**Kick-off: sidewalk delivery robot**

Restaurants and grocers in our pilot districts want short deliveries made without a courier. We will build a battery-driven sidewalk delivery robot that shares the pavement with pedestrians. Plan for 150 a year. It is a premium product: uptime counts for more than purchase price.

**Load.** 25 kg in at least 45 litres, with a 400 mm pizza box lying flat. The compartment opens by itself within 5 s for the right customer, and staff can open it with the power dead.

**Size.** At most 750 mm wide and 900 mm long, and 85 kg empty. It must turn round within a 1.2 m circle. A flag at least 1 m above the ground makes it visible to drivers, in wind up to 20 m/s.

**Driving.** 6 km/h, ramps of 1 in 8, and lips of 30 mm without stopping. It stops from top speed within 1.5 m and holds on the ramp if power fails. An emergency stop sits at least 0.5 m up, where a passer-by can hit it. A dead robot must be movable by hand.

**Energy.** An eight-hour shift on one charge at a mean 125 W. Depot chargers are for 25.2 V packs. One person changes the pack without turning the robot over, and the computer stays awake meanwhile.

**Weather.** IP55, outdoors all year.

**Fixed by the driving software.** One lidar, 93 mm across and 96 high, on four M4 threads at 44 x 28 mm, with a clear view all round; one forward telephoto camera; five fisheye cameras; two side radars; nine ultrasonic sensors.

**Our shop.** We are a robot builder with our own sheet-metal and machine shop. We do no fibre laminating, and 150 a year will not pay for large production moulds.

**Design reasoning**

**What the ground asks of the wheels**

I size everything at the brief's limits: 85 kg plus 25 kg is 110 kg, or 1,080 N. A 1 in 8 ramp takes 134 N, plus about 20 N of rolling drag. That is little. Lips and turning on the spot decide the drive.

I take 200 mm wheels. To climb a 30 mm lip on its own torque, a wheel lifts its load over a lever of √(100² − 70²) = 71 mm. With four wheels each carries 270 N and needs 19 N·m. With six it is 180 N and 13 N·m, rising to about 14 as the spring loads up. A direct-drive hub motor that fits inside the rim gives 6 N·m rated and 18 peak, so six wheels pass and four do not.

Steered wheels would need linkages, actuators and room to swing. I turn by skidding instead. The axles stand 256 mm apart and the track is 584. At a grip of 0.6 the front and rear wheels resist with 0.6 × 180 × 4 × 0.256 = 110 N·m. Each side then pushes 189 N, or 6.3 N·m a wheel. That is just over the rating, so spins are short work, not continuous duty. The corners sweep a circle of just under 1 m.

A geared motor would be lighter; my stator and magnet ring weigh 1.75 kg a wheel. But gears wear, make noise and resist a hand that pushes a dead robot. At 212 rpm the wheels run 8 km/h.

**Keeping six wheels on the ground**

With rigid axles, a front pair on a 30 mm lip leaves the middle pair hanging 15 mm in the air. So each wheel gets a 140 mm trailing or leading arm. The front arms are sprung alone. Each middle and rear pair shares one spring on a saddle that rocks, so the two wheels share their load.

Coil springs would need seats and guides of their own. A pack of five leaves, 36 x 1.2 mm, clamps flat on the saddle and bears on the wheel carrier. I estimate 5.5 N/mm at the wheel, still to be measured. The arms swing 17 degrees each way, which is 40 mm up and 35 mm down. The payload's centre lies almost over the saddles' pivots, so it adds 245 / 4 = 61 N to each middle and rear wheel and uses about 11 mm of their upward travel. At some 200 N a wheel, the lip then asks about 15 N·m of them, still under the peak. Rubber buffers under the pan end the bump, and a sleeved pin ends the droop.

Two 7075 cross shafts carry the arms. The weakest section is the step to the 25 mm journal, 93 mm inboard of the tyre's middle. The leaves push back on the carrier further in, 112 mm from the tyre's middle, so two wheels at three times 200 N put up to 1,200 N × 112 mm = 134 N·m into that step, or 88 MPa before the notch effect. The fixed wheel axle is 17 mm alloy steel with a 9 mm bore for the motor lead. At the carrier it sees 600 N × 83 mm = 50 N·m, about 110 MPa.

Each wheel has a spring-applied 8 N·m brake. Six give 480 N at the tread, against 134 N on the ramp. From 8 km/h that stops 110 kg in 0.57 m on the level and 0.78 m down the ramp, plus the brake's lag, if the tyres grip. A key position feeds the brake coils directly, with no controller, so a dead robot rolls. Six coils at 10 W drain the full 75 Wh backup pack in about 75 minutes.

**Bay above, battery below**

The tub's floor is about 438 x 477 mm, so a 400 mm box lies flat. Tub and hollow lid together hold 49 litres. Eight hours at 125 W is 1,000 Wh. Age may take a fifth of a pack before it is replaced, and I allow another fifth of the rest for frost. A 1,134 Wh pack would then give 726 Wh and end the shift after 5.8 hours. I choose 1,638 Wh, which still gives 1,048. This pack is 82 mm thick and weighs 9.1 kg. Standing behind the bay it would take some 87 mm of floor and leave 390 mm of length, too little for the box. I lay it under the floor, low and on the centre line, and lift it out through a sealed hatch. The price is that the bay must be empty for a change. The backup pack keeps the computer awake.

A 3 mm aluminium pan carries everything. Folded 2 mm frames, riveted to it, hold the tub's rim and the shells. Laser and brake need no tooling for these.

**A lid with its drive out of the cargo**

The lid hinges at the front, just behind the lidar, so the customer stands clear at the tail. A linear actuator would cross the bay. A 52 mm gearmotor fits lengthwise inside the hinge barrel and takes no cargo room. The lid weighs some 3.5 kg, centred about 0.3 m from the hinge: 10 N·m, against 15 rated. It opens 80 degrees in 2.7 s after a 0.3 s unlatch. A 25 N·m slip clutch lets staff lift it without power: (25 + 10) / 0.61 m is just under 60 N at the edge, once a keyed cable has pulled the latch.

The stop button sits on the crown, its head 603 mm up. It drops the drive contactor and the safety relay, and with them every brake.

**Shells without laminating**

The large shells are 3 mm ASA, thermoformed on one-sided tools and then routed. Injection moulds of that size do not pay at 150 a year. Forming asks for draft and generous radii, so the belly slopes, the nose's sides bow and its edges are rounded at 28 to 40 mm. The 900 hub caps a year and the turret are small enough to mould. The side and rear sensor windows, with their seats and laps, are printed in PA12.

The flag flies on a 7 mm glass-fibre rod. At 20 m/s flag and rod load its foot with 2.7 N·m, or 80 MPa, against several hundred for pultruded rod.

**Leads, seals and building order**

Each wheel has two plugged leads, one through the axle and one from the carrier for encoder and brake. They hang in slack loops to a split gland in the pan. The stop button's cable crosses the hinge in a hollow pin. O-rings, lip seals, gaskets and grommets close the openings, and drains empty the deck and pan.

The pan is built up first with shafts, frames, saddles, boards and computer. Deck, turret and shells follow, then the wheels, each finished on the bench and slid on as one unit with its arm. Tub, battery and lid come last. One end screw frees the arms on a pivot for service.

**Against the brief**

- Payload 25 kg, 49 litres against 45, pizza box flat: met.
- Width 655 mm over the hub caps, against 750: met. Length 787 mm, about 800 with the front wheels at full bump, against 900: met.
- Turning circle just under 1 m, against 1.2: met.
- Mass: specified at 73 kg. My sum of the groups is nearer 79, too close to 85 for an estimate: not shown until the parts are summed and the robot weighed.
- Speed 8 km/h against 6, and the ramp at 2.6 N·m a wheel against 6 rated: met by calculation. The 30 mm lip has torque and travel enough; to be tested.
- Stopping: 0.78 m downhill against 1.5 m, by calculation; wet grip to be tested. Holding on the ramp: met by calculation. Moving a dead robot: met while either pack has charge; with both flat, a supply must first be plugged into the rescue socket under the nose. So the power board switches all else off once the backup pack is half empty. The other half, 37 Wh, lifts the brakes for 37 minutes, or for 24 from an aged pack in frost. With both flat the need is missed: will the socket do for the buyer? If not, the brakes need a hand release.
- Emergency stop at 603 mm: met. Flag tip at 1,150 mm, and the wind load: met. The flag's lower edge hangs at 945 mm; if all of it must clear 1 m, the rod has to grow by 55.
- Lid open in 3 s, and by hand without power: met by calculation.
- Eight hours: met by calculation with a new pack. An aged one in frost isn't shown: 1,048 Wh against 1,000 rests on guesses. The fifth that I allow for frost is to be tested, and the pack enlarged if it loses more.
- 25.2 V, and a pack change by one person with the computer kept awake, for about 26 minutes at 85 W on half the backup: met.
- IP55: to be tested. Outdoors all year: the heat in the sealed, fanless hull under summer sun is still to be worked out.
- Uptime: not shown; the lives of springs, notched shafts, bearings and tyres have to be calculated.
- Sensors: all fitted, but the lidar's clear view is missed. The flag pole shadows about 1.1 degrees, and the open lid hides the view to the rear. Any pole beside the lidar does that, so I ask the buyer: may the software mask that strip, and the rear while the robot stands open?
- Cost: not costed.

Three more weak spots remain open. The rocking saddle has no stop of its own: with one wheel hanging free it can reach about 34 degrees, and the leaves then lift the side panel's lip by some 3 mm. A stop between saddle and shaft block must hold it to 17 degrees. The lid has no safety edge and relies on a closing-current limit and reversal. The seam between lid and nose opens with the lid, so fingers can still get in there. A pressure-sensitive edge round the lid's rim and along that seam must stop and reverse the motor; its profile, and the wider seam that it may need, have to be worked out. The model that follows doesn't have this edge or the saddle's stop yet, and they and the buyer's answers hold up its release.

design.py (build123d, millimetres) builds the pieces and their assembly, and ends with product, the parts list, where each made piece names the folder of its shop programs. Its other words: bodies: what moves as one, the first standing still; joins: how the copies of a body hold; joints: a tree, each at 0 in the pose drawn; stops: copies that meet at the end of a range; rolls: how it runs on the floor; springs: their two ends; cables: drawn only; order: each copy with the way it comes from, and how far; show: about six seconds of the product at work; along: threaded on before the wire is fixed; bends: pressed aside as the other moves; carries: the load of its use; yearly: how many are made in a year; spec: the ratings, loads, sizes and flows of such a product; drives: what moves each axis; tools: tool points with their payload. Part 1 of 5:

FILE: design.py
"""Six-wheel pavement delivery robot. The nose points to -y, the robot's left is +x."""
import functools
import math

from build123d import *


# ---- Skin
HALF_W, BELLY_Z, BILGE_R, BELLY_DRAFT = 258, 196, 40, 2.6
WALL, DRAFT, SEAM, BOND, EDGE_BOND = 3, 3, 1, 0.05, 0.1
SEAM_Y, TAIL_Y, TAIL_BOW, CORNER_R = -115, 420, 1800, 75
SIDE_IN_X, SIDE_TOP_Z, SILL_Y = 150, 477, 345
SCOOP_Y, SCOOP_Z, SCOOP_DEEP = (-100, 320), 255, 2
CROWN_Y, CROWN_Z, CROWN_R, BROW_Y, BROW_R = 115, 571, 3600, -170, 400
LID_Z, LID_R, LID_TAIL_Y = 497, 36, 413
NOSE_BOW, NOSE_BOW_Y, NOSE_BELLY_Z, NOSE_DRAFT, NOSE_R, FACE_Y = 1400, -75, 199, 1.3, 28, -342
YOKE_Y, YOKE_KNEE_Z, YOKE_GAP = -217, 530, 2
PLINTH_X, PLINTH_Y, PLINTH_Z, PLINTH_R, PLINTH_EDGE_R, PLINTH_SLOPE, PLINTH_TILT = 195, -138, 560, 20, 4, 45, 3.5
FACE_SIZE, FACE_Z, FACE_LAP = (400, 200, 28), 364, 6
SIDE_WINDOW_Y, SIDE_WINDOW_Z = (-207, -183), (402, 494)
SONAR_STRIP = [(-134, 243, 4), (-146, 263, 6), (-290, 263, 8), (-290, 243, 8)]
TOP_WINDOW, TOP_WINDOW_AT = (34, 60, 6), (178, -256)
NOSE_FLOOR_X, NOSE_FLOOR_Y = 182, -202
PANEL_SIZE, PANEL_Z, PANEL_RIM_Y, PANEL_Y, PANEL_R, PANEL_LID_GAP, PANEL_CUT_Z = (406, 268, 45), 381, 402, 429, 10, 4, 485
PANEL_BEVEL = (20, 3)
REAR_WINDOW, REAR_WINDOW_Z, TAIL_LAMP_W, TAIL_LAMP_X, TAIL_LAMP_T = (326, 60), 445, 8, 45, 2.5
CAMERA_POD, CAMERA_POD_H = (36, 36, 9), 3
TAIL_BOARD_SUNK, TAIL_WALL, TAIL_CHAMBER_H, TAIL_NOTCH, TAIL_SCREWS = 11, 1.9, 6.5, (18, 12), [(-48, 17), (-48, -17), (40, 0)]
GUIDE_H, GUIDE_SWEEP = 12, 70
INLAY_T, INLAY_GAP, INLAY_LAP = 5, 0.3, 5
ROUTED_R = 5

# ---- Turret and lid hinge
HINGE_Y, HINGE_Z, BARREL_R, BARREL_X, KNUCKLE_X, LID_OPEN = -195, 584, 36, 113, 143, 80
KNUCKLE_BEVEL, KNUCKLE_DISC = 5, 44
COVE_Z, COVE_TOE, COVE_R, COVE_EDGE, GUARD_GAP = 577, (-146, 565.5), 16, 1, 1.5
LIDAR_Y, LIDAR_Z, LIDAR_D, LIDAR_H = -257, 656, 93, 96
NECK_SIZE, NECK_Z, MOULD_WALL, END_DRAFT = (106, 108, 34), 645, 2.5, 1
MOULD_R, SHAFT_SLOT, SHAFT_SLOT_LEAN = MOULD_WALL / 2, (16, HINGE_Z + 9, 6), 3.5  # inside corners; the slot's width at its top, that height and its corners
HEAD_ROWS = [(621, 124, 128, 42), (663, 119, 123, 43), (683, 102, 102, 49)]
HEAD_BLEND_R, HEAD_ARCH = 25, [(-196, 615), (-216, 633, 16), (-254, 631, 20), (-272, 615)]
HEAD_COLLAR, LIDAR_SEAL_Z, LIDAR_GROOVE = (103, 672), 676, (2.4, 4.2)  # O-ring 92 x 3
HEAD_BOSSES = [(x, LIDAR_Y + y) for x in (-37, 37) for y in (-37, 37)]
TURRET_TABS = [(s * x, y) for x, y in ((121, -170), (69.5, -260)) for s in (1, -1)]
PORT_Z, PORT_D = 604, 16
CHEEK_X, CHEEK_T, CHEEK_R, CHEEK_PITCH, MOTOR_PCD, MOTOR_PILOT, MOTOR_SINK = 99, 8, 32, 40, 40, 24, 11.2
CHEEK_THREAD = (4, 11)  # size and depth
HINGE_D, HINGE_BUSH_D, HINGE_ARM_X, HINGE_ARM_T, HINGE_HUB_R = 12, 14, 116, 12, 16
HINGE_SCREW_U, HINGE_DOWEL_U, HINGE_TAIL_U, HINGE_TAIL_H, DOWEL_D = 27.5, 52, 59, 14, 4
KNUCKLE_LUG_W, KNUCKLE_LUG_Z, KNUCKLE_MOUTH_Y = 15, 568, -209
KEY_W, KEY_TOP_R, KEYWAY_R = 4, 7.5, 7.8  # DIN 6885
YOKE_NOTCH_Y, YOKE_SLOT_Y, YOKE_SLOT_X = -155, -161, 139
MAST_W, MAST_DEPTH, MAST_T, MAST_Y = 60, 60, 6, -286
MAST_HOLES = [(x, y) for x in (-22, 22) for y in (-14, 14)]
STOP_HOLE, STOP_HEAD = 22.3, 58  # IEC 60947-5-1 panel hole
ACCESS_D, MOTOR_L, CLUTCH_L = 44, 174, 18

# ---- Flag
MOUNT_Y, MOUNT_Z, MOUNT_D, MOUNT_T, MOUNT_PITCH = -27, 440, 70, 24, 36
MOUNT_SEAL_R, MOUNT_GROOVE = 29, (2.7, 1.5)  # O-ring 58 x 2
POLE_X, POLE_Y, POLE_Z, POLE_D, POLE_L, POLE_LEAN = -272, -40, 470, 7, 680, 1.2
FLAG_H, FLAG_W, FLAG_T, FLAG_WRAP = 205, 66, 1, 270

# ---- Running gear
WHEEL_R, TYRE_W, TRACK = 100, 54, 584
FRONT_PIVOT_Y, BOGIE_PIVOT_Y, ARM_L, ARM_DIP, SWING = -126, 130, 140, 24, 17
ARM_X, ARM_W, ARM_LAP_D, ARM_HUB_R, ARM_NECK, ARM_EYE = 199, 47, 76, 36, 22, (63, 32)
EAR_ANGLE, EAR_T, EAR_W = 36, 10, 10
JOURNAL_D, RACE_D, RACE_W, RACE_LANDS, ARM_SHOULDER = 25, 52, 20.6, (33, 46), 2  # bearing 3205
TUBE_D, THRUST_D, THRUST_T, THRUST_PLAY = 31.8, (32, 54), 1.5, 0.3  # ISO 6525 thrust washer
CROSS_D, SEAT_D, BUSH_D, BUSH_COLLAR, RUN_PLAY, END_PLAY = 34, 30, 34, 1, 0.05, 0.5
PIN_D, PIN_R, PIN_TIGHT, SLEEVE_D, HORN_ANGLE = 16, 50, 0.03, 26, 25
BLOCK_T, BLOCK_W, BLOCK_FOOT, BLOCK_WAIST, BLOCK_PITCH, BLOCK_DOWEL, LOBE_R = 25, 100, 27, 27, 80, (6, 12), 16
SADDLE_W, SADDLE_R, SADDLE_TOP = 36, 24, 25
LEAF_W, LEAF_T, LEAF_FLAT, LEAF_R, LEAF_PITCH, LEAF_EDGE = 36, 1.2, 24, 16, 18, 0.3
LEAF_LEGS, LEAF_FREE, LEAF_PLATE = (136, 115, 85, 45, 40), 6, (24, 5)
DISC_D, DISC_T = 40, 5
COVER_R, BOGIE_COVER_L, COVER_GAP, COVER_H = 49, 128, 1.5, 8
BUFFER_X, BUFFER_D, BUFFER_H, BUFFER_HOLE, GLAND_X, GLAND_OFF = 212, 25, 25, 32, 122, 60
GROMMET_FLANGE, GROMMET_BARB, GROMMET_BORE, GROMMET_NECK = (42, 1.5), (35, 1), 24.4, (29, 32.6)  # diameter and thickness; the neck's two diameters
BLOCK_THREAD, CROSS_THREAD = (8, 19), (6, 17)
LOOP_IN, LOOP_Z = 55, 130  # slack loop of the wheel leads, inboard of the gland, long enough for a bogie wheel that hangs free

# ---- Motor wheel, along its own axis from the tyre's middle plane outward
RIM_R, RIM_Z, BEAD_Z, LIP_R = 73, (-26, 22), 19, (70, 77)
TYRE_STRETCH = 2  # on the radius
TREADS, TREAD_W, TREAD_DEEP, TREAD_SLANT, SIPE_W, SIPE_Z = 30, 2.5, 2.5, 40, 1.5, 17
CAP_R, CAP_FACE_R, CAP_DISC, CAP_Z, CAP_WALL, HUB_FACE_Z, HUB_BOSS_R, HUB_BOSS_Z = 55, 45, (15, 0.4), 35.5, 2, 23, 25, 33
STATOR_R, STACK_Z, SLOTS, POLES, YOKE_R, MAGNET = 52.5, (-19, 11), 27, 30, 60, (3, 10.4)
COIL_END, ROOM_R = 6, 56
AXLE_D, BEARING_D, BEARING_W, BEARING_Z = 17, 40, 12, (-43, 19)  # bearing 6203
AXLE_BORE, AXLE_COLLAR_R, AXLE_SEAT_D, AXLE_SEAT_Z, AXLE_FLAT, LEAD_SLOT_Z, LEAD_SLOT_W = 9, 12, 22, -10, 7, (-25, -17), 7
LID_FLANGE_Z, LID_BACK_Z, LID_BOSS_R, LID_BOSS_Z, LID_STEP_R, LID_BORE_R, COVER_PCD, EDGE_BREAK = -30, -34, 25, -45.5, 19, 13, 133, 0.5
SEAL_D, SEAL_T, ENCODER_Z, ENCODER_R, SQUARE, SQUARE_Z = 80, 8, (-51.5, -45.5), 23, 32, -62  # DIN 3760 seal
GROOVE_R, GROOVE_Z, AXLE_GROOVE = 58.5, (-24.8, -22.1), (10.1, 2.7)  # O-rings 117 x 2 and 17 x 2
DRUM_R, DRUM_Z, DRUM_BORE_R, DRUM_FLOOR_Z = 50, (-93, -36), 38, -83
BOSS_R, BOSS_Z, BOSS_FLAT = 23, -123, 6.5
CLAMP_SIZE, CLAMP_Z, CLAMP_PITCH = (42, 24, 10), -108, 28
BRAKE_D, BRAKE_PCD, BRAKE_T, BRAKE_DISC_D, BRAKE_DISC_Z = 70, 63, 30, 56, (-61, -56)
SENSOR_HOLE_R, SENSOR_HOLE_D, SENSOR_HOLE_Z = 40, 8, -69
HUB_THREAD, CLAMP_THREAD, BRAKE_THREAD = (4, 10), (6, 13), (3, 6)
HALL_R, HALL_SPAN, HALL_BODY, BOARD_T = (37, 54), 100, (1.5, 4, 3), 1.6  # TO-92S sensors

# ---- Frame
PAN_Z, PAN_T, PAN_X, PAN_Y, PAN_SIDE_Y, PAN_SIDE_H = 210, 3, 232, (-298, 383), (-110, 330), 40
SHEET_T, FLANGE, FRAME_Z, FRAME_X = 2, 20, 486, 251
BULKHEAD_Y, REAR_FRAME_Y, REAR_FRAME_X = -124, 381, 180
RIB_X, RIB_Y, RIB_L = 202, -220, 140
DECK_T, FACE_FRAME_Y, FACE_FRAME_Z = 3, -316, (250, 472)
LAP_Y, LAP_GAP, LAP_GASKET, LAP_SPACER_D = -137.5, 4, (20, 6), 8  # between deck and tub; the gasket's width and free thickness
RIVET_HOLE, WAY_D, FACE_WAY_D, PAN_GLAND, DECK_GLAND, THREAD_PLAY = 4.1, 40, 12, 20, 25, 0.2
DRAIN_D, HOSE_D, HOSE_WAY_D, KEY_SWITCH_D = 8, (10, 14), 18, 19
CLEAR = {3: 3.4, 4: 4.5, 5: 5.5, 6: 6.6, 8: 9}
PITCH = {3: 0.5, 4: 0.7, 5: 0.8, 6: 1, 8: 1.25}
CLINCH = {3: (4.2, 6.3, 1.5), 4: (5.4, 7.9, 2), 6: (8.7, 11, 4)}
STANDOFF_D, STANDOFF_L = 4.2, 8

# ---- Cargo bay and lock
BAY_X, BAY_Y, BAY_R, BAY_FLOOR_Z, BAY_DRAFT, BAY_FILLET, RIM_FILLET = 227, (-118, 375), 30, 308, 2.6, 12, 5
RIM_FRONT_Y, LINER_T, LINER_TOP_Z, LID_PLATE_T = -146, 2.5, 544, 8
SEAL_OFF, SEAL_W, SEAL_H, SEAL_FOOT, SEAL_LIP, SEAL_LEAN, BELLY_SEAL, BELLY_SEAL_Y = 5.5, 7, 5.7, 1.5, 1.9, 7, (385, 600, 30), 83
BATTERY, BATTERY_Y, CRADLE_H, CRADLE_PLAY, CLIP_RIVETS, CLIP_T = (200, 340, 82), 165, 36, 0.5, (14, 26), 0.6
HATCH_OPENING, HATCH_LAP, HATCH_PLAY, HATCH_T, HATCH_GROOVE, HATCH_GASKET, HATCH_GRIP = (212, 352, 12), 12, 0.4, 7, (6.5, 3.6), 5, (70, 22, 7)
LOCK_D, LOCK_FLANGE, LOCK_SPINDLE, LOCK_CAM, LOCK_IN, LOCK_TURN = 18, (24, 2), 12, (36, 16, 3), 16, 90
LOCK_GRIP, KEEPER_PLAY, HATCH_PAD, HATCH_PAD_AT = WALL + SHEET_T, 2, (25, 20, 9), (50, 150)
SOCKET, SOCKET_FLOAT, SOCKET_PINS, LEAD_WAY = (50, 22, 30), 1.5, ((7, 6, 10), (19, 5, 19)), (22, 20)  # pins: place, diameter and length of the contacts and of the guides
LATCH_Y, LATCH_Z, STRIKER_L, STRIKER_W, STRIKER_T, STRIKER_EYE, STRIKER_HOLES = 399, 442, 35, 18, 2.5, 9, (12, 24)
RELEASE_AT, RELEASE_L, RELEASE_EYE, RELEASE_STOP, BOWDEN_D = (-125, 318), 36, (24, 214), (16, 22), (4, 1.5)  # eye: radius and angle on the claw; sheath and wire
DRIVE_BOARD, POWER_BOARD, BODY_BOARD, BOARD_EDGE = (92, 64), (130, 84), (110, 76), 5
DRIVE_PLUGS = {"motor": (0, 23), "supply": (-38, 8), "sensor": (41, -4)}
POWER_PLUGS = {"plus": (0, 10), "minus": (56, 10), "feed": (-58, 10), "switch": (-58, -8), "rescue": (-58, 20), "computer": (-44, -36), "backup": (-20, -36), "stop": (4, -36), "coil": (17, -36), "body": (34, -36),
               **{k: (42.5 - 17 * k, 35) for k in range(6)}}
BODY_PLUGS = {"supply": (-48, 0), "lid": (-32, -31), "face": (-6, -31), "sonar": (14, -31), "lamps": (34, -31), "latch": (-30, 31), "tail": (-6, 31), "tapes": (18, 31)}

X, Y, Z = Vector(1, 0, 0), Vector(0, 1, 0), Vector(0, 0, 1)
SIDES = (1, -1)
CUT, KEEP = Mode.SUBTRACT, Mode.INTERSECT


def sin(a):
    return math.sin(math.radians(a))


def cos(a):
    return math.cos(math.radians(a))


def tan(a):
    return math.tan(math.radians(a))


def ring_of(d, count, z=0, first=0):
    return [(d / 2 * cos(first + 360 * k / count), d / 2 * sin(first + 360 * k / count), z) for k in range(count)]


def corners(size):
    return [(i * (size[0] / 2 - BOARD_EDGE), j * (size[1] / 2 - BOARD_EDGE)) for i in SIDES for j in SIDES]


def at(point, way=Z, side=None):
    """A place whose z runs along way and whose x runs along side."""
    return Location(Plane(Vector(point), x_dir=side, z_dir=way))


def nose_x(y):
    return HALF_W + math.sqrt(NOSE_BOW**2 - (y - NOSE_BOW_Y) ** 2) - math.sqrt(NOSE_BOW**2 - (SEAM_Y - NOSE_BOW_Y) ** 2)


# ---- Places that follow from the sizes
PIVOT_Z, ARM_REACH = WHEEL_R + ARM_L * sin(ARM_DIP), ARM_L * cos(ARM_DIP)
FLOOR_Z, RIM_TOP_Z, LINER_Z = PAN_Z + PAN_T, FRAME_Z + WALL, LID_Z - LINER_T - EDGE_BOND
DECK_TOP_Z, DECK_Z = FRAME_Z - LAP_GAP, FRAME_Z - LAP_GAP - DECK_T
ARM_LAP, DISC_X, HINGE_MID_X = RACE_W + ARM_SHOULDER, ARM_X + ARM_W, HINGE_ARM_X + HINGE_ARM_T / 2
CROSS_X, SADDLE_X = DISC_X - END_PLAY, ARM_X - END_PLAY - BUSH_COLLAR - SADDLE_W
LEAF_X, BLOCK_X = SADDLE_X + SADDLE_W / 2, SADDLE_X - BUSH_COLLAR - END_PLAY - BLOCK_T
PIVOTS = [(s, y) for s in SIDES for y in (FRONT_PIVOT_Y, BOGIE_PIVOT_Y)]
STATIONS = [(s, y, lead) for s in SIDES for y, lead in ((FRONT_PIVOT_Y, -1), (BOGIE_PIVOT_Y, -1), (BOGIE_PIVOT_Y, 1))]
LEAF_SPAN = (ARM_REACH - LEAF_FLAT, PIVOT_Z + SADDLE_TOP - LEAF_R - WHEEL_R)
LEAF_SLOPE = math.degrees(math.atan2(LEAF_SPAN[1], LEAF_SPAN[0]) - math.asin((BOSS_R - LEAF_R) / math.hypot(*LEAF_SPAN)))
LEAF_TOUCH = math.sqrt(math.hypot(*LEAF_SPAN) ** 2 - (BOSS_R - LEAF_R) ** 2)
EAR_WAYS = [Vector(-cos(EAR_ANGLE), s * sin(EAR_ANGLE), 0) for s in SIDES]
EAR_Z = ARM_X + ARM_W / 2 - TRACK / 2
BUFFERS = [(s * BUFFER_X, y + lead * ARM_L * cos(ARM_DIP - SWING)) for s, y, lead in STATIONS]
GLANDS = [(s * GLAND_X, y + lead * GLAND_OFF) for s, y, lead in STATIONS]
BLOCK_SCREWS = [(s * (BLOCK_X + BLOCK_T / 2), y + k * BLOCK_PITCH / 2) for s, y in PIVOTS for k in SIDES]
BLOCK_DOWELS = [(s * (BLOCK_X + BLOCK_T / 2), y) for s, y in PIVOTS]
HALL_ANGLES = [k * 3 * 360 / SLOTS for k in (-1, 0, 1)]
BOARD_Z = PAN_Z + STANDOFF_L
DRIVE_PLACES = [Location((s * x, y, BOARD_Z), (0, 0, turn)) for s in SIDES for x, y, turn in ((133, -250, 180), (173, 35, -90 * s), (173, 225, -90 * s))]
POWER_PLACE, BODY_PLACE = Location((-70, -66, BOARD_Z)), Location((75, -66, BOARD_Z))
BOARD_POSTS = [tuple((place * Pos(*c)).position)[:2] for place, size in [*((p, DRIVE_BOARD) for p in DRIVE_PLACES), (POWER_PLACE, POWER_BOARD), (BODY_PLACE, BODY_BOARD)] for c in corners(size)]

# ---- Hole patterns of the frame
SIDE_RIVETS = [(y, 236) for y in (-85, 45, 175, 305)]
CORNER_X, CORNER_RIVETS_Z, NOSE_BLOCKS_Z = 244, (262, 455), (295, 375)
BULKHEAD_RIVETS = [(x, BULKHEAD_Y - 12) for x in (-100, 0, 100)]
REAR_RIVETS = [(x, REAR_FRAME_Y - 8.5) for x in (-150, 0, 150)]
RIB_RIVETS_U, RIB_RIVET_IN = (-20, 20), 12
RIB_RIVETS = [(s * (RIB_X - RIB_RIVET_IN), RIB_Y + u) for s in SIDES for u in RIB_RIVETS_U]
FACE_RIVET_U, FACE_RIVETS_Z = 58, (290, 450)
CRADLE_RIVETS = [(x, BATTERY_Y + y) for x in (-50, 50) for y in (-120, 120)]
SIDE_POSTS = [(y, z) for y in (-75, 295) for z in (290, 445)]
PANEL_POSTS = [(x, z) for x in (150, -150) for z in (285, 390)]
SILL_POSTS = [(x, 361) for x in (-115, 115)]
TUB_SIDE_SCREWS = [(s * 246, y) for s in SIDES for y in (-70, 115, 300)]
TUB_FRONT_SCREWS = [(s * x, LAP_Y) for x in (45, 135, 225) for s in SIDES]
BULKHEAD_NUTS, DECK_NUTS = TUB_FRONT_SCREWS[:4], TUB_FRONT_SCREWS[4:]
TUB_REAR_SCREWS = [(x, 394.5) for x in (-110, 110)]
TUB_SCREWS = TUB_SIDE_SCREWS + TUB_FRONT_SCREWS + TUB_REAR_SCREWS
COMPUTER_Z, COMPUTER_HOLES = 385, [(x, y) for x in (-90, 90) for y in (-50, 50)]
MATRIX_Z, MATRIX_HOLES, EYE_X, EYE_Z, PIXEL = 358, [(x, y) for x in (-115, 115) for y in (-50, 50)], 63, 352, 7
HEADLIGHT_X, HEADLIGHT_Z, RADAR_U, RADAR_Z = 165, 355, 50, 425
PAIR = [(-15, 0), (15, 0)]
SPEAKER_Y, SPEAKER_HOLES, SOCKET_Y = -176, [(-30, 0), (30, 0)], 8
CONTACTOR, CONTACTOR_AT, FUSE_BOX, FUSE_AT = (48, 44, 42), (-190, -92), (56, 28, 30), (-190, -44)
BACKUP, BACKUP_Y, STRAP_X, PAD_GAP = (130, 70, 22), -255, 80, 2
VENT_AT, RESCUE_AT, KEY_SWITCH_AT, DECK_GAP = (170, -45), (-75, -180), (75, -180), 5
DECK_DRAINS, FLOOR_DRAINS = [(s * 168, -190) for s in SIDES], [(-45, -157), (0, 240)]
HATCH_LOCKS = [(0, s * (HATCH_OPENING[1] / 2 - LOCK_IN)) for s in SIDES]
BULKHEAD_WAYS = [(x, 262) for x in (-110, -45, 45, 110)]
DECK_WAYS = [(0, -205), (75, HINGE_Y)]
REAR_WAYS = [(x, 262) for x in (-125, 125)]
FRONT_CAMERAS, FRONT_SONARS = [(x, 440) for x in (165, -165)], [(x, 279) for x in (110, 0, -110)]
SIDE_CAMERA, SIDE_SONARS_Y, SONAR_Z, REAR_SONAR_X = (-152, 465), (-170, -255), 253, 94
CAMERA_D, SONAR_D, SEAT_PLAY = 14, 15, 0.1
TAIL_BOARD_X = (TAIL_LAMP_X + REAR_WINDOW[0] / 2) / 2


def on_flank(s, y, z):
    lean = (y - NOSE_BOW_Y) / NOSE_BOW
    return at((s * nose_x(y), y, z), (s * math.sqrt(1 - lean**2), lean, 0), Z)


def on_panel(x, sunk=0):
    way = Vector(x, math.sqrt(TAIL_BOW**2 - x**2), 0) / TAIL_BOW
    return at(Vector(0, PANEL_Y - TAIL_BOW, REAR_WINDOW_Z) + way * (TAIL_BOW - sunk), way, Z)


TAIL_PLACES = [on_panel(s * TAIL_BOARD_X, TAIL_BOARD_SUNK + BOARD_T) * Rot(0, 0, 90 * s) for s in SIDES]


# ---- Sketches and features
def outline(points):
    """A polygon; a third number rounds that corner."""
    with BuildSketch(mode=Mode.PRIVATE) as sketch:
        flat = [p[:2] for p in points]
        turning = sum(a[0] * b[1] - a[1] * b[0] for a, b in zip(flat, flat[1:] + flat[:1]))
        Polygon(*(flat if turning > 0 else flat[::-1]), align=None)
        for x, y, r in (p for p in points if len(p) > 2):
            fillet(sketch.vertices().sort_by_distance((x, y, 0))[0], r)
    return sketch.sketch


def both_sides(half):
    return half + [(-p[0], *p[1:]) for p in reversed(half)]


def rounded(w, h, r, centre=(0, 0), grow=0):
    with BuildSketch(mode=Mode.PRIVATE) as sketch, Locations(centre):
        RectangleRounded(w + 2 * grow, h + 2 * grow, r + grow)
    return sketch.sketch


def oblong(w, h, centre=(0, 0), grow=0):
    with BuildSketch(mode=Mode.PRIVATE) as sketch, Locations(centre):
        SlotOverall(w + 2 * grow, h + 2 * grow) if w > h else Circle(h / 2 + grow)
    return sketch.sketch


def grown(shape, by):
    return Face(shape.face().outer_wire().offset_2d(by))


def sector(r0, r1, a0, a1):
    with BuildSketch(mode=Mode.PRIVATE) as sketch:
        with BuildLine():
            inner, outer = CenterArc((0, 0), r0, a0, a1 - a0), CenterArc((0, 0), r1, a0, a1 - a0)
            Line(inner @ 0, outer @ 0)
            Line(inner @ 1, outer @ 1)
        make_face()
    return sketch.sketch


def along_x(sketch, x0, x1, mode=Mode.ADD):
    """Extrudes a sketch in (y, z)."""
    extrude(Plane.YZ.offset(x0) * sketch, x1 - x0, dir=X, mode=mode)


def along_y(sketch, y0, y1, mode=Mode.ADD):
    """Extrudes a sketch in (x, z)."""
    extrude(Plane.XZ.offset(-y0) * sketch, y1 - y0, dir=Y, mode=mode)


def along_z(sketch, z0, z1, mode=Mode.ADD):
    extrude(Plane.XY.offset(z0) * sketch, z1 - z0, dir=Z, mode=mode)


def block(x0, x1, y0, y1, z0, z1, mode=Mode.ADD):
    with Locations(((x0 + x1) / 2, (y0 + y1) / 2, (z0 + z1) / 2)):
        Box(abs(x1 - x0), abs(y1 - y0), abs(z1 - z0), mode=mode)


def turned(profile, mode=Mode.ADD):
    """Revolves a profile in (r, z)."""
    revolve(Plane.XZ * outline(profile), Axis.Z, mode=mode)


def rods(points, way, d, length, mode=Mode.ADD):
    with Locations(*[at(p, way) for p in points]):
        Cylinder(d / 2, length, align=(Align.CENTER, Align.CENTER, Align.MIN), mode=mode)


def holes(points, way, d, depth):
    rods(points, way, d, depth, CUT)


def tapped(points, way, d, depth):
    """Blind threads, with the tap drill three pitches deeper."""
    core, end = (d - PITCH[d]) / 2, depth + 3 * PITCH[d]
    with BuildPart(mode=Mode.PRIVATE) as tool:
        turned([(0, -1), (d / 2, -1), (d / 2, depth), (core, depth), (core, end), (0, end + core / tan(59))])
    add([at(p, way) * tool.part for p in points], mode=CUT)


def flange(start, end, out, up, t, height):
    """A square bend of inside radius t and its leg, on the edge start-end of a sheet's outer face."""
    with BuildSketch(mode=Mode.PRIVATE) as section:
        with BuildLine():
            RadiusArc((0, 0), (2 * t, 2 * t), -2 * t)
            Polyline((2 * t, 2 * t), (2 * t, height), (t, height), (t, 2 * t))
            RadiusArc((t, 2 * t), (0, t), t)
            Line((0, t), (0, 0))
        make_face()
    run = Vector(end) - Vector(start)
    extrude(Plane(start, x_dir=out, z_dir=out.cross(up)) * section.sketch, run.length, dir=run.normalized())


def on_x(x, points):
    return [(x, y, z) for y, z in points]


def on_y(y, points):
    return [(x, y, z) for x, z in points]


def on_z(z, points):
    return [(p[0], p[1], z) for p in points]


def other_hand(piece):
    with BuildPart() as part:
        add(mirror(piece, Plane.YZ, mode=Mode.PRIVATE))
    return part.part


# ---- The skin, as solid bodies; inset gives the face that lies so far under it
def tail_plan(inset, front, tail=TAIL_Y):
    cx, r = HALF_W - CORNER_R, CORNER_R - inset
    lean = math.asin(cx / (TAIL_BOW - CORNER_R))
    cy = tail - TAIL_BOW + (TAIL_BOW - CORNER_R) * math.cos(lean)
    px, py = cx + r * math.sin(lean), cy + r * math.cos(lean)
    with BuildSketch(mode=Mode.PRIVATE) as sketch:
        with BuildLine():
            Polyline((-cx - r, cy), (-cx - r, front), (cx + r, front), (cx + r, cy))
            RadiusArc((cx + r, cy), (px, py), -r)
            ThreePointArc((px, py), (0, tail - inset), (-px, py))
            RadiusArc((-px, py), (-cx - r, cy), -r)
        make_face()
    return sketch.sketch


CORNER_Y = TAIL_Y - TAIL_BOW + math.sqrt((TAIL_BOW - CORNER_R) ** 2 - (HALF_W - CORNER_R) ** 2)


def nose_plan(inset, front, back):
    edge = [(nose_x(y) - inset / math.sqrt(1 - ((y - NOSE_BOW_Y) / NOSE_BOW) ** 2), y) for y in (front, (front + back) / 2, back)]
    other = [(-x, y) for x, y in reversed(edge)]
    with BuildSketch(mode=Mode.PRIVATE) as sketch:
        with BuildLine():
            ThreePointArc(*edge)
            Line(edge[2], other[0])
            ThreePointArc(*other)
            Line(other[2], edge[0])
        make_face()
    return sketch.sketch


@functools.cache
def under_roof(inset):
    """All that lies under the crown of the lid and the brow of the nose."""
    centre = Vector(CROWN_Y, CROWN_Z - CROWN_R)
    lean = math.degrees(math.asin((BROW_Y - CROWN_Y) / CROWN_R))
    brow = centre + Vector(sin(lean), cos(lean)) * (CROWN_R - BROW_R)
    crown_arc = [centre + Vector(sin(a), cos(a)) * (CROWN_R - inset) for a in (6, 0, lean)]
    brow_arc = [brow + Vector(sin(a), cos(a)) * (BROW_R - inset) for a in (lean, -20, -40)]
    with BuildSketch(Plane.YZ, mode=Mode.PRIVATE) as profile:
        with BuildLine():
            ThreePointArc(*crown_arc)
            ThreePointArc(*brow_arc)
            Polyline(brow_arc[2], (brow_arc[2].X, 0), (crown_arc[0].X, 0), crown_arc[0])
        make_face()
    axis = Axis((0, 0, centre.Y), Y)
    with BuildPart(mode=Mode.PRIVATE) as body:
        revolve(profile.sketch.rotate(axis, -6), axis, 12)
    return body.part


@functools.cache
def hull_body(inset, draft=BELLY_DRAFT):
    front = SEAM_Y - 60
    with BuildPart(mode=Mode.PRIVATE) as body:
        along_z(tail_plan(inset, front), BELLY_Z - 40, LID_Z + 20)
        split(bisect_by=Plane((SIDE_IN_X, 0, BELLY_Z + inset), z_dir=(-sin(draft), 0, cos(draft))))
        fillet([e for e in body.faces().sort_by(Axis.Z)[0].edges() if e.center().Y > front + 1], BILGE_R - inset)
        scoop = rounded(SCOOP_Y[1] - SCOOP_Y[0], 120, 30, (sum(SCOOP_Y) / 2, SCOOP_Z - 60), inset * tan(15) + tan(60))
        floor = rounded(SCOOP_Y[1] - SCOOP_Y[0], 120, 30, (sum(SCOOP_Y) / 2, SCOOP_Z - 60), inset * tan(15) - SCOOP_DEEP * tan(60))
        loft([Plane.YZ.offset(HALF_W - inset + 1) * scoop, Plane.YZ.offset(HALF_W - inset - SCOOP_DEEP) * floor], ruled=True, mode=CUT)
    return body.part


@functools.cache
def plinth_body(inset):
    """The low step round the barrel, which runs out level with the hinge."""
    sunk, long = 25, 70
    foot = rounded(2 * PLINTH_X, long, PLINTH_R, (0, PLINTH_Y - long / 2), sunk * tan(PLINTH_SLOPE) - inset / cos(PLINTH_SLOPE))
    with BuildPart(mode=Mode.PRIVATE) as body:
        extrude(Plane.XY.offset(PLINTH_Z - sunk) * foot, sunk + 10, taper=PLINTH_SLOPE)
        add(under_roof(inset).rotate(Axis((0, HINGE_Y, PLINTH_Z), X), PLINTH_TILT), mode=KEEP)
        fillet([e for e in body.edges() if e.bounding_box().min.Z > PLINTH_Z - sunk + 1], PLINTH_EDGE_R - inset)
    return body.part


@functools.cache
def lid_body(inset, yoke=False):
    skirt = 12
    ends = (YOKE_Y - 30, SEAM_Y + 30) if yoke else (SEAM_Y - 40,)
    plan = nose_plan(inset - skirt * tan(DRAFT), *ends) if yoke else tail_plan(inset - skirt * tan(DRAFT), *ends, LID_TAIL_Y)
    with BuildPart(mode=Mode.PRIVATE) as body:
        extrude(Plane.XY.offset(LID_Z - skirt) * plan, 110, dir=Z, taper=DRAFT)
        add(under_roof(inset), mode=KEEP)
        top = [e for e in body.edges() if e.bounding_box().min.Z > LID_Z]
        fillet([e for e in top if abs(e.center().X) > 100 or e.center().Y > CROWN_Y], LID_R - inset)
        if yoke:
            add(plinth_body(inset))
    return body.part


@functools.cache
def nose_body(inset):
    with BuildPart(mode=Mode.PRIVATE) as body:
        along_z(nose_plan(inset, FACE_Y + inset, SEAM_Y + 10), BELLY_Z - 40, CROWN_Z + 10)
        add(under_roof(inset), mode=KEEP)
        split(bisect_by=Plane((0, SEAM_Y, NOSE_BELLY_Z + inset), z_dir=(0, sin(NOSE_DRAFT), cos(NOSE_DRAFT))))
        fillet([e for e in body.edges() if e.bounding_box().size.Y > 30 and e.center().Z > FACE_Z], LID_R - inset)
        fillet([e for e in body.edges() if e.bounding_box().size.Y > 30 and e.center().Z < FACE_Z], BILGE_R - inset)
        fillet(body.faces().sort_by(Axis.Y)[0].edges(), NOSE_R - inset)
    return body.part


@functools.cache
def panel_body(inset):
    skirt = 10
    with BuildPart(mode=Mode.PRIVATE) as body:
        rim = Plane((0, PANEL_RIM_Y - skirt, PANEL_Z), x_dir=X, z_dir=Y)
        extrude(rim * rounded(*PANEL_SIZE, grow=skirt * tan(DRAFT) - inset), 50, taper=DRAFT)
        rods([(0, PANEL_Y - TAIL_BOW, 0)], Z, 2 * (TAIL_BOW - inset), CROWN_Z, KEEP)
        field = body.faces().sort_by(Axis.Y)[-1]
        chamfer(field.edges(), *(size * (1 - inset / PANEL_BEVEL[0]) for size in PANEL_BEVEL), reference=field)
        field = body.faces().sort_by(Axis.Y)[-1]
        fillet([e for e in body.edges() if e.bounding_box().min.Y > PANEL_RIM_Y and e.distance_to(field) > 1], PANEL_R - inset)
    return body.part


def barrel_section(inset, foot_z):
    """The hinge barrel in (y, z), with a drafted skirt on each side."""
    r = BARREL_R - inset
    foot = r / cos(DRAFT) + (HINGE_Z - foot_z) * tan(DRAFT)
    touch = [(HINGE_Y + s * r * cos(DRAFT), HINGE_Z + r * sin(DRAFT)) for s in SIDES]
    with BuildSketch(mode=Mode.PRIVATE) as sketch:
        with BuildLine():
            ThreePointArc(touch[0], (HINGE_Y, HINGE_Z + r), touch[1])
            Polyline(touch[1], (HINGE_Y - foot, foot_z), (HINGE_Y + foot, foot_z), touch[0])
        make_face()
    return sketch.sketch


def cove_body(gap):
    """The blend from the plinth up to the back of the barrel, gap clear of its skirt and crowned like the lid."""
    top, foot = ((HINGE_Y + BARREL_R / cos(DRAFT) + (HINGE_Z - z) * tan(DRAFT) + gap, z) for z in (COVE_Z, LINER_TOP_Z))
    edge = (top[0] + COVE_EDGE, COVE_Z)
    with BuildSketch(Plane.YZ, mode=Mode.PRIVATE) as profile:
        with BuildLine():
            Polyline(edge, top, foot, (COVE_TOE[0], LINER_TOP_Z), COVE_TOE)
            RadiusArc(COVE_TOE, edge, COVE_R)
        make_face()
    axis = Axis((0, 0, CROWN_Z - CROWN_R), Y)
    with BuildPart(mode=Mode.PRIVATE) as body:
        revolve(profile.sketch.rotate(axis, -3), axis, 6)
    return body.part


@functools.cache
def turret_body(inset):
    height = NECK_Z - DECK_TOP_Z
    with BuildPart(mode=Mode.PRIVATE) as body:
        along_x(barrel_section(inset, DECK_TOP_Z), -BARREL_X, BARREL_X)
        along_y(outline(both_sides([(BARREL_X - inset, DECK_TOP_Z), (BARREL_X - inset - height * tan(END_DRAFT), NECK_Z)])), FACE_Y, SEAM_Y, KEEP)
        extrude(Plane.XY.offset(DECK_TOP_Z) * rounded(*NECK_SIZE, (0, LIDAR_Y), height * tan(DRAFT) - inset), height - inset, taper=DRAFT)
        fillet(body.faces().sort_by(Axis.Z)[-1].edges(), MOULD_R + MOULD_WALL - inset)
        barrel = ShapeList(f for f in body.faces() if f.bounding_box().size.Z > 1 and max(abs(v.X) for v in f.vertices()) > CHEEK_X)
        fillet([e for e in barrel.edges() if max(abs(v.X) for v in e.vertices()) < CHEEK_X], MOULD_R + inset)
        if inset:
            fillet([e for e in body.edges() if abs(e.center().X) > CHEEK_X and e.center().Z > DECK_TOP_Z + 1], MOULD_R)
    return body.part


@functools.cache
def head_body(inset):
    with BuildPart(mode=Mode.PRIVATE) as body:
        slopes = (1, 1.05, 1.2)
        loft([Plane.XY.offset(z) * rounded(w, h, r, (0, LIDAR_Y), -inset * k) for (z, w, h, r), k in zip(HEAD_ROWS, slopes)], ruled=True)
        fillet(body.edges().group_by(Axis.Z)[2], HEAD_BLEND_R - inset)
        if inset:
            split(bisect_by=Plane.XY.offset(HEAD_ROWS[-1][0] - inset), keep=Keep.BOTTOM)
    return body.part


def bay_plan(grow):
    return rounded(2 * BAY_X, BAY_Y[1] - BAY_Y[0], BAY_R, (0, sum(BAY_Y) / 2), grow)


@functools.cache
def bay_body(grow, rim_z, end_z):
    """The room of the tub or of the lid's liner, on a slab that lies against its rim."""
    way = 1 if end_z > rim_z else -1
    rim, end = rim_z + way * grow, end_z + way * grow
    with BuildPart(mode=Mode.PRIVATE) as body:
        mouth = Plane((0, sum(BAY_Y) / 2, rim), x_dir=X, z_dir=Z * way)
        extrude(mouth * rounded(2 * BAY_X, BAY_Y[1] - BAY_Y[0], BAY_R, grow=grow * (1 - tan(BAY_DRAFT))), abs(end - rim), taper=BAY_DRAFT)
        fillet(body.edges().filter_by_position(Axis.Z, end - 0.1, end + 0.1), BAY_FILLET + grow)
        block(-HALF_W - 10, HALF_W + 10, RIM_FRONT_Y - 10, TAIL_Y + 10, rim, rim_z - way * 5)
        foot = body.edges().filter_by_position(Axis.Z, rim - 0.1, rim + 0.1)
        fillet([e for e in foot if abs(e.center().X) < HALF_W and RIM_FRONT_Y < e.center().Y < TAIL_Y], RIM_FILLET - grow)
    return body.part


# ---- Outlines that the router cuts
def panel_opening():
    return rounded(*PANEL_SIZE, (0, PANEL_Z), SEAM)


def block_notches():
    return [rounded(2 * (SADDLE_X + 2), BLOCK_W + 6, ROUTED_R, (0, y)) for y in (FRONT_PIVOT_Y, BOGIE_PIVOT_Y)]


def flank_opening():
    return outline([(YOKE_Y, CROWN_Z + 20), (YOKE_Y, YOKE_KNEE_Z, 20), (SIDE_WINDOW_Y[1], SIDE_WINDOW_Z[0], 18), (SEAM_Y + 30, SIDE_WINDOW_Z[0]), (SEAM_Y + 30, CROWN_Z + 20)])


def turret_opening():
    shoulder_y, neck_x, neck_y = HINGE_Y - BARREL_R - 3.2, NECK_SIZE[0] / 2 + 7, LIDAR_Y - NECK_SIZE[1] / 2 - 7.8
    return outline(both_sides([(neck_x, neck_y, NECK_SIZE[2] + 7), (neck_x, shoulder_y), (BARREL_X + 1, shoulder_y, 3.2), (BARREL_X + 1, YOKE_Y), (HALF_W + 20, YOKE_Y), (HALF_W + 20, SEAM_Y + 30)]))


def floor_opening():
    return rounded(2 * NOSE_FLOOR_X, 240, 15, (0, NOSE_FLOOR_Y + 120))


def yoke_notch():
    return outline(both_sides([(BARREL_X, YOKE_NOTCH_Y, 3.2), (BARREL_X, YOKE_SLOT_Y), (YOKE_SLOT_X, YOKE_SLOT_Y, 3.2), (YOKE_SLOT_X, FACE_Y)]))


def lid_clearance():
    return tail_plan(-PANEL_LID_GAP, 0, LID_TAIL_Y)


def tub_rim():
    return tail_plan(WALL + 3.5, RIM_FRONT_Y, LID_TAIL_Y + 4)


def liner_rim():
    return tail_plan(0.5, RIM_FRONT_Y, LID_TAIL_Y) - [rounded(22, 2 * HINGE_TAIL_U + 3, 4, (s * HINGE_MID_X, HINGE_Y)) for s in SIDES]


def striker_slot(length=40):
    return rounded(10, length, 3.5, (0, LATCH_Y - STRIKER_W / 2 - 2 + length / 2))


def tail_lamp_loop():
    with BuildSketch(mode=Mode.PRIVATE) as sketch:
        add(oblong(*REAR_WINDOW, (0, REAR_WINDOW_Z), -INLAY_GAP))
        add(oblong(*REAR_WINDOW, (0, REAR_WINDOW_Z), -TAIL_LAMP_W), mode=CUT)
        split(bisect_by=Plane.YZ.offset(TAIL_LAMP_X))
    return sketch.sketch


def tail_end(grow, back=0):
    """One end of the rear window's outline, about the middle of its lamp board."""
    with BuildSketch(mode=Mode.PRIVATE) as sketch:
        add(oblong(*REAR_WINDOW, (-TAIL_BOARD_X, 0), grow))
        split(bisect_by=Plane.YZ.offset(TAIL_LAMP_X - TAIL_BOARD_X - back))
    return sketch.sketch


# ---- Shells
@functools.cache
def make_left_panel():
    with BuildPart() as part:
        add(hull_body(0))
        block(SIDE_IN_X, HALF_W + 1, SEAM_Y, TAIL_Y + 1, 0, SIDE_TOP_Z, KEEP)
        add(hull_body(WALL), mode=CUT)
        along_y(panel_opening(), CORNER_Y, TAIL_Y + 1, CUT)
        for notch in block_notches():
            along_z(notch, BELLY_Z - 1, PAN_Z, CUT)
        holes(on_z(BELLY_Z - 1, BUFFERS[1:3]), Z, BUFFER_HOLE, 12)
    return part.part


MOUNT_SCREWS = [(MOUNT_Y + s * MOUNT_PITCH / 2, MOUNT_Z - 5) for s in SIDES]


def make_right_panel():
    with BuildPart() as part:
        add(other_hand(make_left_panel()))
        holes(on_x(-HALF_W, MOUNT_SCREWS), X, CLEAR[5], WALL)
    return part.part


def make_sill():
    with BuildPart() as part:
        add(hull_body(0, 0))
        block(SEAM - SIDE_IN_X, SIDE_IN_X - SEAM, SILL_Y, TAIL_Y + 1, 0, PANEL_Z - PANEL_SIZE[1] / 2 - SEAM, KEEP)
        add(hull_body(WALL, 0), mode=CUT)
    return part.part


def make_nose():
    with BuildPart() as part:
        add(nose_body(0))
        split(bisect_by=Plane.XZ.offset(SEAM - SEAM_Y))
        add(nose_body(WALL), mode=CUT)
        along_y(rounded(*FACE_SIZE, (0, FACE_Z)), FACE_Y - 1, FACE_Y + 10, CUT)
        along_x(flank_opening(), -HALF_W - 1, HALF_W + 1, CUT)
        along_x(outline(SONAR_STRIP), -HALF_W - 1, HALF_W + 1, CUT)
        along_z(turret_opening() & rounded(2 * KNUCKLE_X, 400, 1, (0, HINGE_Y)), LID_Z, CROWN_Z, CUT)
        along_z(rounded(*TOP_WINDOW, TOP_WINDOW_AT), LID_Z, CROWN_Z, CUT)
        along_z(floor_opening(), BELLY_Z, PAN_Z, CUT)
        holes(on_z(BELLY_Z, BUFFERS[::3]), Z, BUFFER_HOLE, 20)
    return part.part


def make_rear_panel():
    with BuildPart() as part:
        add(panel_body(0))
        split(bisect_by=Plane.XZ.offset(-PANEL_RIM_Y), keep=Keep.BOTTOM)
        add(panel_body(WALL), mode=CUT)
        along_y(oblong(*REAR_WINDOW, (0, REAR_WINDOW_Z)), PANEL_RIM_Y, PANEL_Y + 1, CUT)
        along_z(lid_clearance(), PANEL_CUT_Z, CROWN_Z, CUT)
    return part.part


def make_lid_skin():
    with BuildPart() as part:
        add(lid_body(0))
        block(-HALF_W - 1, HALF_W + 1, SEAM_Y, TAIL_Y, LID_Z, CROWN_Z + 1, KEEP)
        add(lid_body(WALL), mode=CUT)
        holes([(0, CROWN_Y, CROWN_Z + 1)], -Z, STOP_HOLE, 6)
    return part.part


def make_lid_yoke():
    with BuildPart() as part:
        add(lid_body(0, True))
        block(-HALF_W - 1, HALF_W + 1, YOKE_Y, SEAM_Y - SEAM, LID_Z, CROWN_Z, KEEP)
        add(lid_body(WALL, True), mode=CUT)
        along_x(grown(flank_opening(), -YOKE_GAP), -HALF_W - 1, HALF_W + 1, KEEP)
        along_z(yoke_notch(), LID_Z, CROWN_Z, CUT)
    return part.part


def make_lid_liner():
    with BuildPart() as part:
        add(bay_body(LINER_T, LINER_Z, LINER_TOP_Z - LINER_T))
        along_z(liner_rim(), LINER_Z - 1, CROWN_Z, KEEP)
        add(bay_body(0, LINER_Z, LINER_TOP_Z - LINER_T), mode=CUT)
        holes([(x, LATCH_Y, LINER_Z) for x in STRIKER_HOLES], Z, CLEAR[3], LINER_T)
        holes([(0, CROWN_Y, LINER_TOP_Z)], -Z, ACCESS_D, LINER_T)
    return part.part


def make_tub():
    with BuildPart() as part:
        add(bay_body(WALL, RIM_TOP_Z, BAY_FLOOR_Z))
        along_z(tub_rim(), PAN_Z, RIM_TOP_Z + 1, KEEP)
        add(bay_body(0, RIM_TOP_Z, BAY_FLOOR_Z), mode=CUT)
        along_z(rounded(*HATCH_OPENING, (0, BATTERY_Y)), PAN_Z, BAY_FLOOR_Z + 1, CUT)
        along_z(striker_slot(), FRAME_Z, RIM_TOP_Z, CUT)
        holes(on_z(FRAME_Z, TUB_SCREWS), Z, CLEAR[4], WALL)
    return part.part


def hatch_band(width):
    return rounded(*HATCH_OPENING, grow=(HATCH_LAP + width) / 2) - rounded(*HATCH_OPENING, grow=(HATCH_LAP - width) / 2)


def hatch_grips():
    return [oblong(*HATCH_GRIP[:2], (0, s * (HATCH_GRIP[1] / 2 + 6))) for s in SIDES]


def make_battery_hatch():
    with BuildPart() as part:
        along_z(rounded(*HATCH_OPENING, grow=HATCH_LAP), 0, HATCH_T)
        along_z(rounded(*HATCH_OPENING, grow=-HATCH_PLAY), -WALL, 0)
        along_z(hatch_band(HATCH_GROOVE[0]), 0, HATCH_GROOVE[1], CUT)
        for grip in hatch_grips():
            along_z(grip, HATCH_T - HATCH_GRIP[2], HATCH_T, CUT)
        holes(on_z(HATCH_T, HATCH_LOCKS), -Z, LOCK_D + SEAT_PLAY, WALL + HATCH_T)
        holes(on_z(HATCH_T, HATCH_LOCKS), -Z, LOCK_FLANGE[0] + HATCH_PLAY, LOCK_FLANGE[1])
    return part.part


def inlay(body, extruder, shown, lap, start, end):
    """A window that is flush with the skin, with a lap to bond behind the shell."""
    with BuildPart(mode=Mode.PRIVATE) as back:
        extruder(lap, start, end)
        add(body(WALL + BOND), mode=KEEP)
    extruder(shown, start, end)
    add(body(0), mode=KEEP)
    add(back.part)
    add(body(INLAY_T), mode=CUT)


def seats(places, d):
    with Locations(*places):
        Cylinder((d + SEAT_PLAY) / 2, 4 * INLAY_T, mode=CUT)


@functools.cache
def make_left_window():
    with BuildPart() as part:
        inlay(nose_body, along_x, grown(flank_opening(), -INLAY_GAP), grown(flank_opening(), INLAY_LAP), RIB_X, HALF_W + 1)
        block(0, HALF_W + 1, FACE_Y, SEAM_Y - SEAM, 0, SIDE_WINDOW_Z[1], KEEP)
        seats([on_flank(1, *SIDE_CAMERA)], CAMERA_D)
    return part.part


def make_right_window():
    return other_hand(make_left_window())


@functools.cache
def make_left_sonar_strip():
    with BuildPart() as part:
        inlay(nose_body, along_x, grown(outline(SONAR_STRIP), -INLAY_GAP), grown(outline(SONAR_STRIP), INLAY_LAP), RIB_X + 20, HALF_W + 1)
        seats([on_flank(1, y, SONAR_Z) for y in SIDE_SONARS_Y], SONAR_D)
    return part.part


def make_right_sonar_strip():
    return other_hand(make_left_sonar_strip())


def make_antenna_window():
    with BuildPart() as part:
        inlay(nose_body, along_z, rounded(*TOP_WINDOW, TOP_WINDOW_AT, -INLAY_GAP), rounded(*TOP_WINDOW, TOP_WINDOW_AT, INLAY_LAP), LID_Z, CROWN_Z)
    return part.part

def make_rear_window():
    with BuildPart(mode=Mode.PRIVATE) as rebate:
        along_y(grown(tail_lamp_loop(), 0.2), PANEL_RIM_Y, PANEL_Y + 1)
        add(panel_body(TAIL_LAMP_T + BOND), mode=CUT)
        mirror(about=Plane.YZ)
    # A light chamber runs under the whole of each lens, with one web at its tip; the lamp board closes it
    inner = -TAIL_LAMP_W - INLAY_GAP
    with BuildPart(mode=Mode.PRIVATE) as walls:
        along_z(tail_end(0) - tail_end(inner), BOARD_T, BOARD_T + TAIL_CHAMBER_H)
        rods(on_z(BOARD_T, TAIL_SCREWS), Z, 7, TAIL_CHAMBER_H)
    with BuildPart(mode=Mode.PRIVATE) as chamber:
        along_z(tail_end(-TAIL_WALL, -TAIL_WALL) - tail_end(inner + TAIL_WALL), 0, 2 * TAIL_BOARD_SUNK)
        block(0, TAIL_BOARD_X, -TAIL_WALL / 2, TAIL_WALL / 2, 0, 2 * TAIL_BOARD_SUNK, CUT)
        rods(on_z(BOARD_T, TAIL_SCREWS), Z, 2.3, 8.6)
    with BuildPart() as part:
        inlay(panel_body, along_y, oblong(*REAR_WINDOW, (0, REAR_WINDOW_Z), -INLAY_GAP), oblong(*REAR_WINDOW, (0, REAR_WINDOW_Z), INLAY_LAP), PANEL_RIM_Y, PANEL_Y + 1)
        add(rebate.part, mode=CUT)
        for place in TAIL_PLACES:
            add(place * walls.part)
            add(place * chamber.part, mode=CUT)
        extrude(on_panel(0, 1) * rounded(*CAMERA_POD), CAMERA_POD_H + 1, taper=45)
        extrude(on_panel(0, INLAY_T - CAMERA_POD_H) * rounded(23, 23, 3), -INLAY_T, mode=CUT)
        seats([on_panel(0)], CAMERA_D)
        seats([on_panel(s * REAR_SONAR_X) for s in SIDES], SONAR_D)
    return part.part


def make_tail_lamp():
    with BuildPart() as part:
        along_y(tail_lamp_loop(), PANEL_RIM_Y, PANEL_Y + 1)
        add(panel_body(0), mode=KEEP)
        add(panel_body(TAIL_LAMP_T), mode=CUT)
    return part.part


def make_light_guide():
    with BuildPart() as part:
        block(CORNER_R - WALL, CORNER_R, SEAM_Y - CORNER_Y, 0, -GUIDE_H / 2, GUIDE_H / 2)
        along_z(sector(CORNER_R - WALL, CORNER_R, 0, GUIDE_SWEEP), -GUIDE_H / 2, GUIDE_H / 2)
    return part.part


def make_face_window():
    with BuildPart() as part:
        along_z(rounded(*FACE_SIZE, (0, FACE_Z), FACE_LAP), 0, WALL)
        holes(on_z(0, FRONT_CAMERAS), Z, CAMERA_D + SEAT_PLAY, WALL)
        holes(on_z(0, FRONT_SONARS), Z, SONAR_D + SEAT_PLAY, WALL)
    return part.part


def make_nose_block():
    with BuildPart() as part:
        block(CORNER_X - 8, HALF_W, BULKHEAD_Y - SHEET_T - 22, BULKHEAD_Y - SHEET_T, -14, 14)
        add(Pos(0, 0, -FACE_Z) * nose_body(WALL + BOND), mode=KEEP)
        holes([(CORNER_X, BULKHEAD_Y - SHEET_T, 0)], -Y, 6, 11)
    return part.part


def make_panel_post():
    foot = (PANEL_POSTS[0][0], REAR_FRAME_Y + SHEET_T, 0)
    with BuildPart() as part:
        rods([foot], Y, 14, 45)
        rods([Vector(foot) + Y * 32], Y, 28, 13)
        add(Pos(0, 0, -PANEL_Z) * (panel_body(-10) - panel_body(WALL + BOND)), mode=CUT)
        holes([foot], Y, 6, 11)
    return part.part


# ---- Turret
def turret_tabs():
    with BuildPart(mode=Mode.PRIVATE) as tabs:
        for x, y in TURRET_TABS:
            extrude(Plane.XY.offset(DECK_TOP_Z) * rounded(19, 18, 2, (x, y)), MOULD_WALL, taper=DRAFT)
    return tabs.part


def shaft_slot():
    width, top, r = SHAFT_SLOT
    return Pos(HINGE_Y, 0) * outline(both_sides([(width / 2 + (top - DECK_TOP_Z) * tan(SHAFT_SLOT_LEAN), DECK_TOP_Z), (width / 2, top, r)]))


PORT_Y = LIDAR_Y - NECK_SIZE[1] / 2 - (NECK_Z - PORT_Z) * tan(DRAFT)


def make_turret():
    with BuildPart() as part:
        add([turret_body(0), turret_tabs()])
        add(turret_body(MOULD_WALL), mode=CUT)
        along_x(shaft_slot(), -KNUCKLE_X, KNUCKLE_X, CUT)
        holes([(0, LIDAR_Y, NECK_Z)], -Z, LIDAR_D + 1, MOULD_WALL)
        holes(on_z(NECK_Z, HEAD_BOSSES), -Z, CLEAR[3], MOULD_WALL)
        holes(on_z(DECK_TOP_Z, TURRET_TABS), Z, CLEAR[4], MOULD_WALL)
        holes([(0, PORT_Y - 2, PORT_Z)], Y, PORT_D, 8)
    return part.part


def head_bosses():
    with BuildPart(mode=Mode.PRIVATE) as bosses:
        with Locations(*on_z(NECK_Z, HEAD_BOSSES)):
            Cone(2.9, 3.3, 40, align=(Align.CENTER, Align.CENTER, Align.MIN))
        rods([(0, LIDAR_Y, HEAD_COLLAR[1])], Z, HEAD_COLLAR[0], 20)
        add(head_body(MOULD_WALL / 2), mode=KEEP)
        holes(on_z(NECK_Z, HEAD_BOSSES), Z, 2.3, 9)
    return bosses.part


def make_turret_head():
    with BuildPart() as part:
        add(head_body(0))
        add(head_body(MOULD_WALL) - head_bosses(), mode=CUT)
        for s in SIDES:
            along_x(outline(HEAD_ARCH), *sorted((s * NECK_SIZE[2], s * BARREL_X)), CUT)
        holes([(0, LIDAR_Y, HEAD_COLLAR[1])], Z, LIDAR_D + 1, 20)
        holes([(0, LIDAR_Y, LIDAR_SEAL_Z - LIDAR_GROOVE[1] / 2)], Z, LIDAR_D + 2 * LIDAR_GROOVE[0], LIDAR_GROOVE[1])
    return part.part


@functools.cache
def make_left_knuckle():
    r, catch, screw_y = HINGE_HUB_R + 0.1, HINGE_ARM_X - 0.1, HINGE_Y + HINGE_SCREW_U
    with BuildPart(mode=Mode.PRIVATE) as hook:
        revolve(Plane.XZ * outline([(r, KNUCKLE_X - 2), (r, catch), (r - 0.8, catch - 0.5), (r + 0.3, catch - 2.3), (r + 3, catch - 2.3), (r + 3, KNUCKLE_X - 2)]), Axis.Z, 30)
    with BuildPart(mode=Mode.PRIVATE) as room:
        turned([(0, BARREL_X), (BARREL_R - WALL, BARREL_X), (BARREL_R - WALL, KNUCKLE_X - 2 * WALL), (BARREL_R - 2 * WALL, KNUCKLE_X - WALL), (0, KNUCKLE_X - WALL)])
    with BuildPart(mode=Mode.PRIVATE) as dome:
        turned([(0, KNUCKLE_X - 1), (KNUCKLE_DISC / 2 - 1, KNUCKLE_X - 1), (KNUCKLE_DISC / 4, KNUCKLE_X + 2, 60), (0, KNUCKLE_X + 2)])
    with BuildPart(mode=Mode.PRIVATE) as cove:
        add(cove_body(-COVE_EDGE / 2))
        block(BARREL_X, KNUCKLE_X - KNUCKLE_BEVEL - 0.5, HINGE_Y, SEAM_Y, LINER_TOP_Z, HINGE_Z, KEEP)
    with BuildPart() as part:
        along_x(barrel_section(0, LINER_TOP_Z), BARREL_X, KNUCKLE_X)
        chamfer([e for e in part.faces().sort_by(Axis.X)[-1].edges() if e.center().Z > LINER_TOP_Z + 1], KNUCKLE_BEVEL)
        along_x(Pos(HINGE_Y, HINGE_Z) * sector(BARREL_R + 0.1, 2 * BARREL_R, 180, 270), BARREL_X, KNUCKLE_X, CUT)
        add(at((0, HINGE_Y, HINGE_Z), X, Y) * room.part, mode=CUT)
        block(BARREL_X, KNUCKLE_X - WALL, KNUCKLE_MOUTH_Y, HINGE_Y + BARREL_R - WALL - 1, LINER_TOP_Z, HINGE_Z, CUT)
        holes([(KNUCKLE_X, HINGE_Y, HINGE_Z)], -X, KNUCKLE_DISC, 1)
        add([at((0, HINGE_Y, HINGE_Z), X, Y) * dome.part, cove.part])
        # The tip of the lid's screw stands in this lug, so the knuckle cannot be pulled off the set screw
        block(BARREL_X, KNUCKLE_X - WALL, screw_y - KNUCKLE_LUG_W / 2, screw_y + KNUCKLE_LUG_W / 2, LINER_TOP_Z, KNUCKLE_LUG_Z)
        holes([(HINGE_MID_X, screw_y, LINER_TOP_Z)], Z, CLEAR[6], KNUCKLE_LUG_Z - LINER_TOP_Z)
        add([under_roof(-EDGE_BOND), plinth_body(-EDGE_BOND)], mode=CUT)
        add([at((0, HINGE_Y, HINGE_Z), X, Y) * Rot(0, 0, turn) * hook.part for turn in (20, 200)])
    return part.part


def make_right_knuckle():
    return other_hand(make_left_knuckle())


def make_finger_guard():
    """The yoke's blend, whose edge follows the barrel within 3 mm at every angle of the lid. Too fine to form, it is bonded on, located by a lip"""
    half = BARREL_X - INLAY_GAP
    with BuildPart(mode=Mode.PRIVATE) as lip:
        add(cove_body(GUARD_GAP))
        block(4 - half, half - 4, HINGE_Y, YOKE_NOTCH_Y - EDGE_BOND, PLINTH_Z, COVE_TOE[1], KEEP)
    with BuildPart() as part:
        add(cove_body(GUARD_GAP))
        block(-half, half, HINGE_Y, SEAM_Y, LINER_TOP_Z + WALL, HINGE_Z, KEEP)
        add(plinth_body(-EDGE_BOND), mode=CUT)
        add(lip.part)
    return part.part


CHEEK_FEET = [(s * CHEEK_PITCH / 2, DECK_TOP_Z - HINGE_Z, CHEEK_T / 2) for s in SIDES]


def cheek_blank():
    rods([(0, 0, 0)], Z, 2 * CHEEK_R, CHEEK_T)
    block(-CHEEK_R, CHEEK_R, DECK_TOP_Z - HINGE_Z, 0, 0, CHEEK_T)
    tapped(CHEEK_FEET, Y, *CHEEK_THREAD)


def make_motor_cheek():
    with BuildPart() as part:
        cheek_blank()
        holes([(0, 0, 0)], Z, MOTOR_PILOT, CHEEK_T)
        with Locations(*ring_of(MOTOR_PCD, 4, CHEEK_T, 45)):
            CounterSinkHole(CLEAR[5] / 2, MOTOR_SINK / 2, counter_sink_angle=90)
    return part.part


def make_pin_cheek():
    with BuildPart() as part:
        cheek_blank()
        holes([(0, 0, 0)], Z, HINGE_BUSH_D, CHEEK_T)
    return part.part


HINGE_SCREW_AT, HINGE_DOWEL_AT = ((u, LINER_TOP_Z - HINGE_Z, HINGE_ARM_T / 2) for u in (HINGE_SCREW_U, HINGE_DOWEL_U))
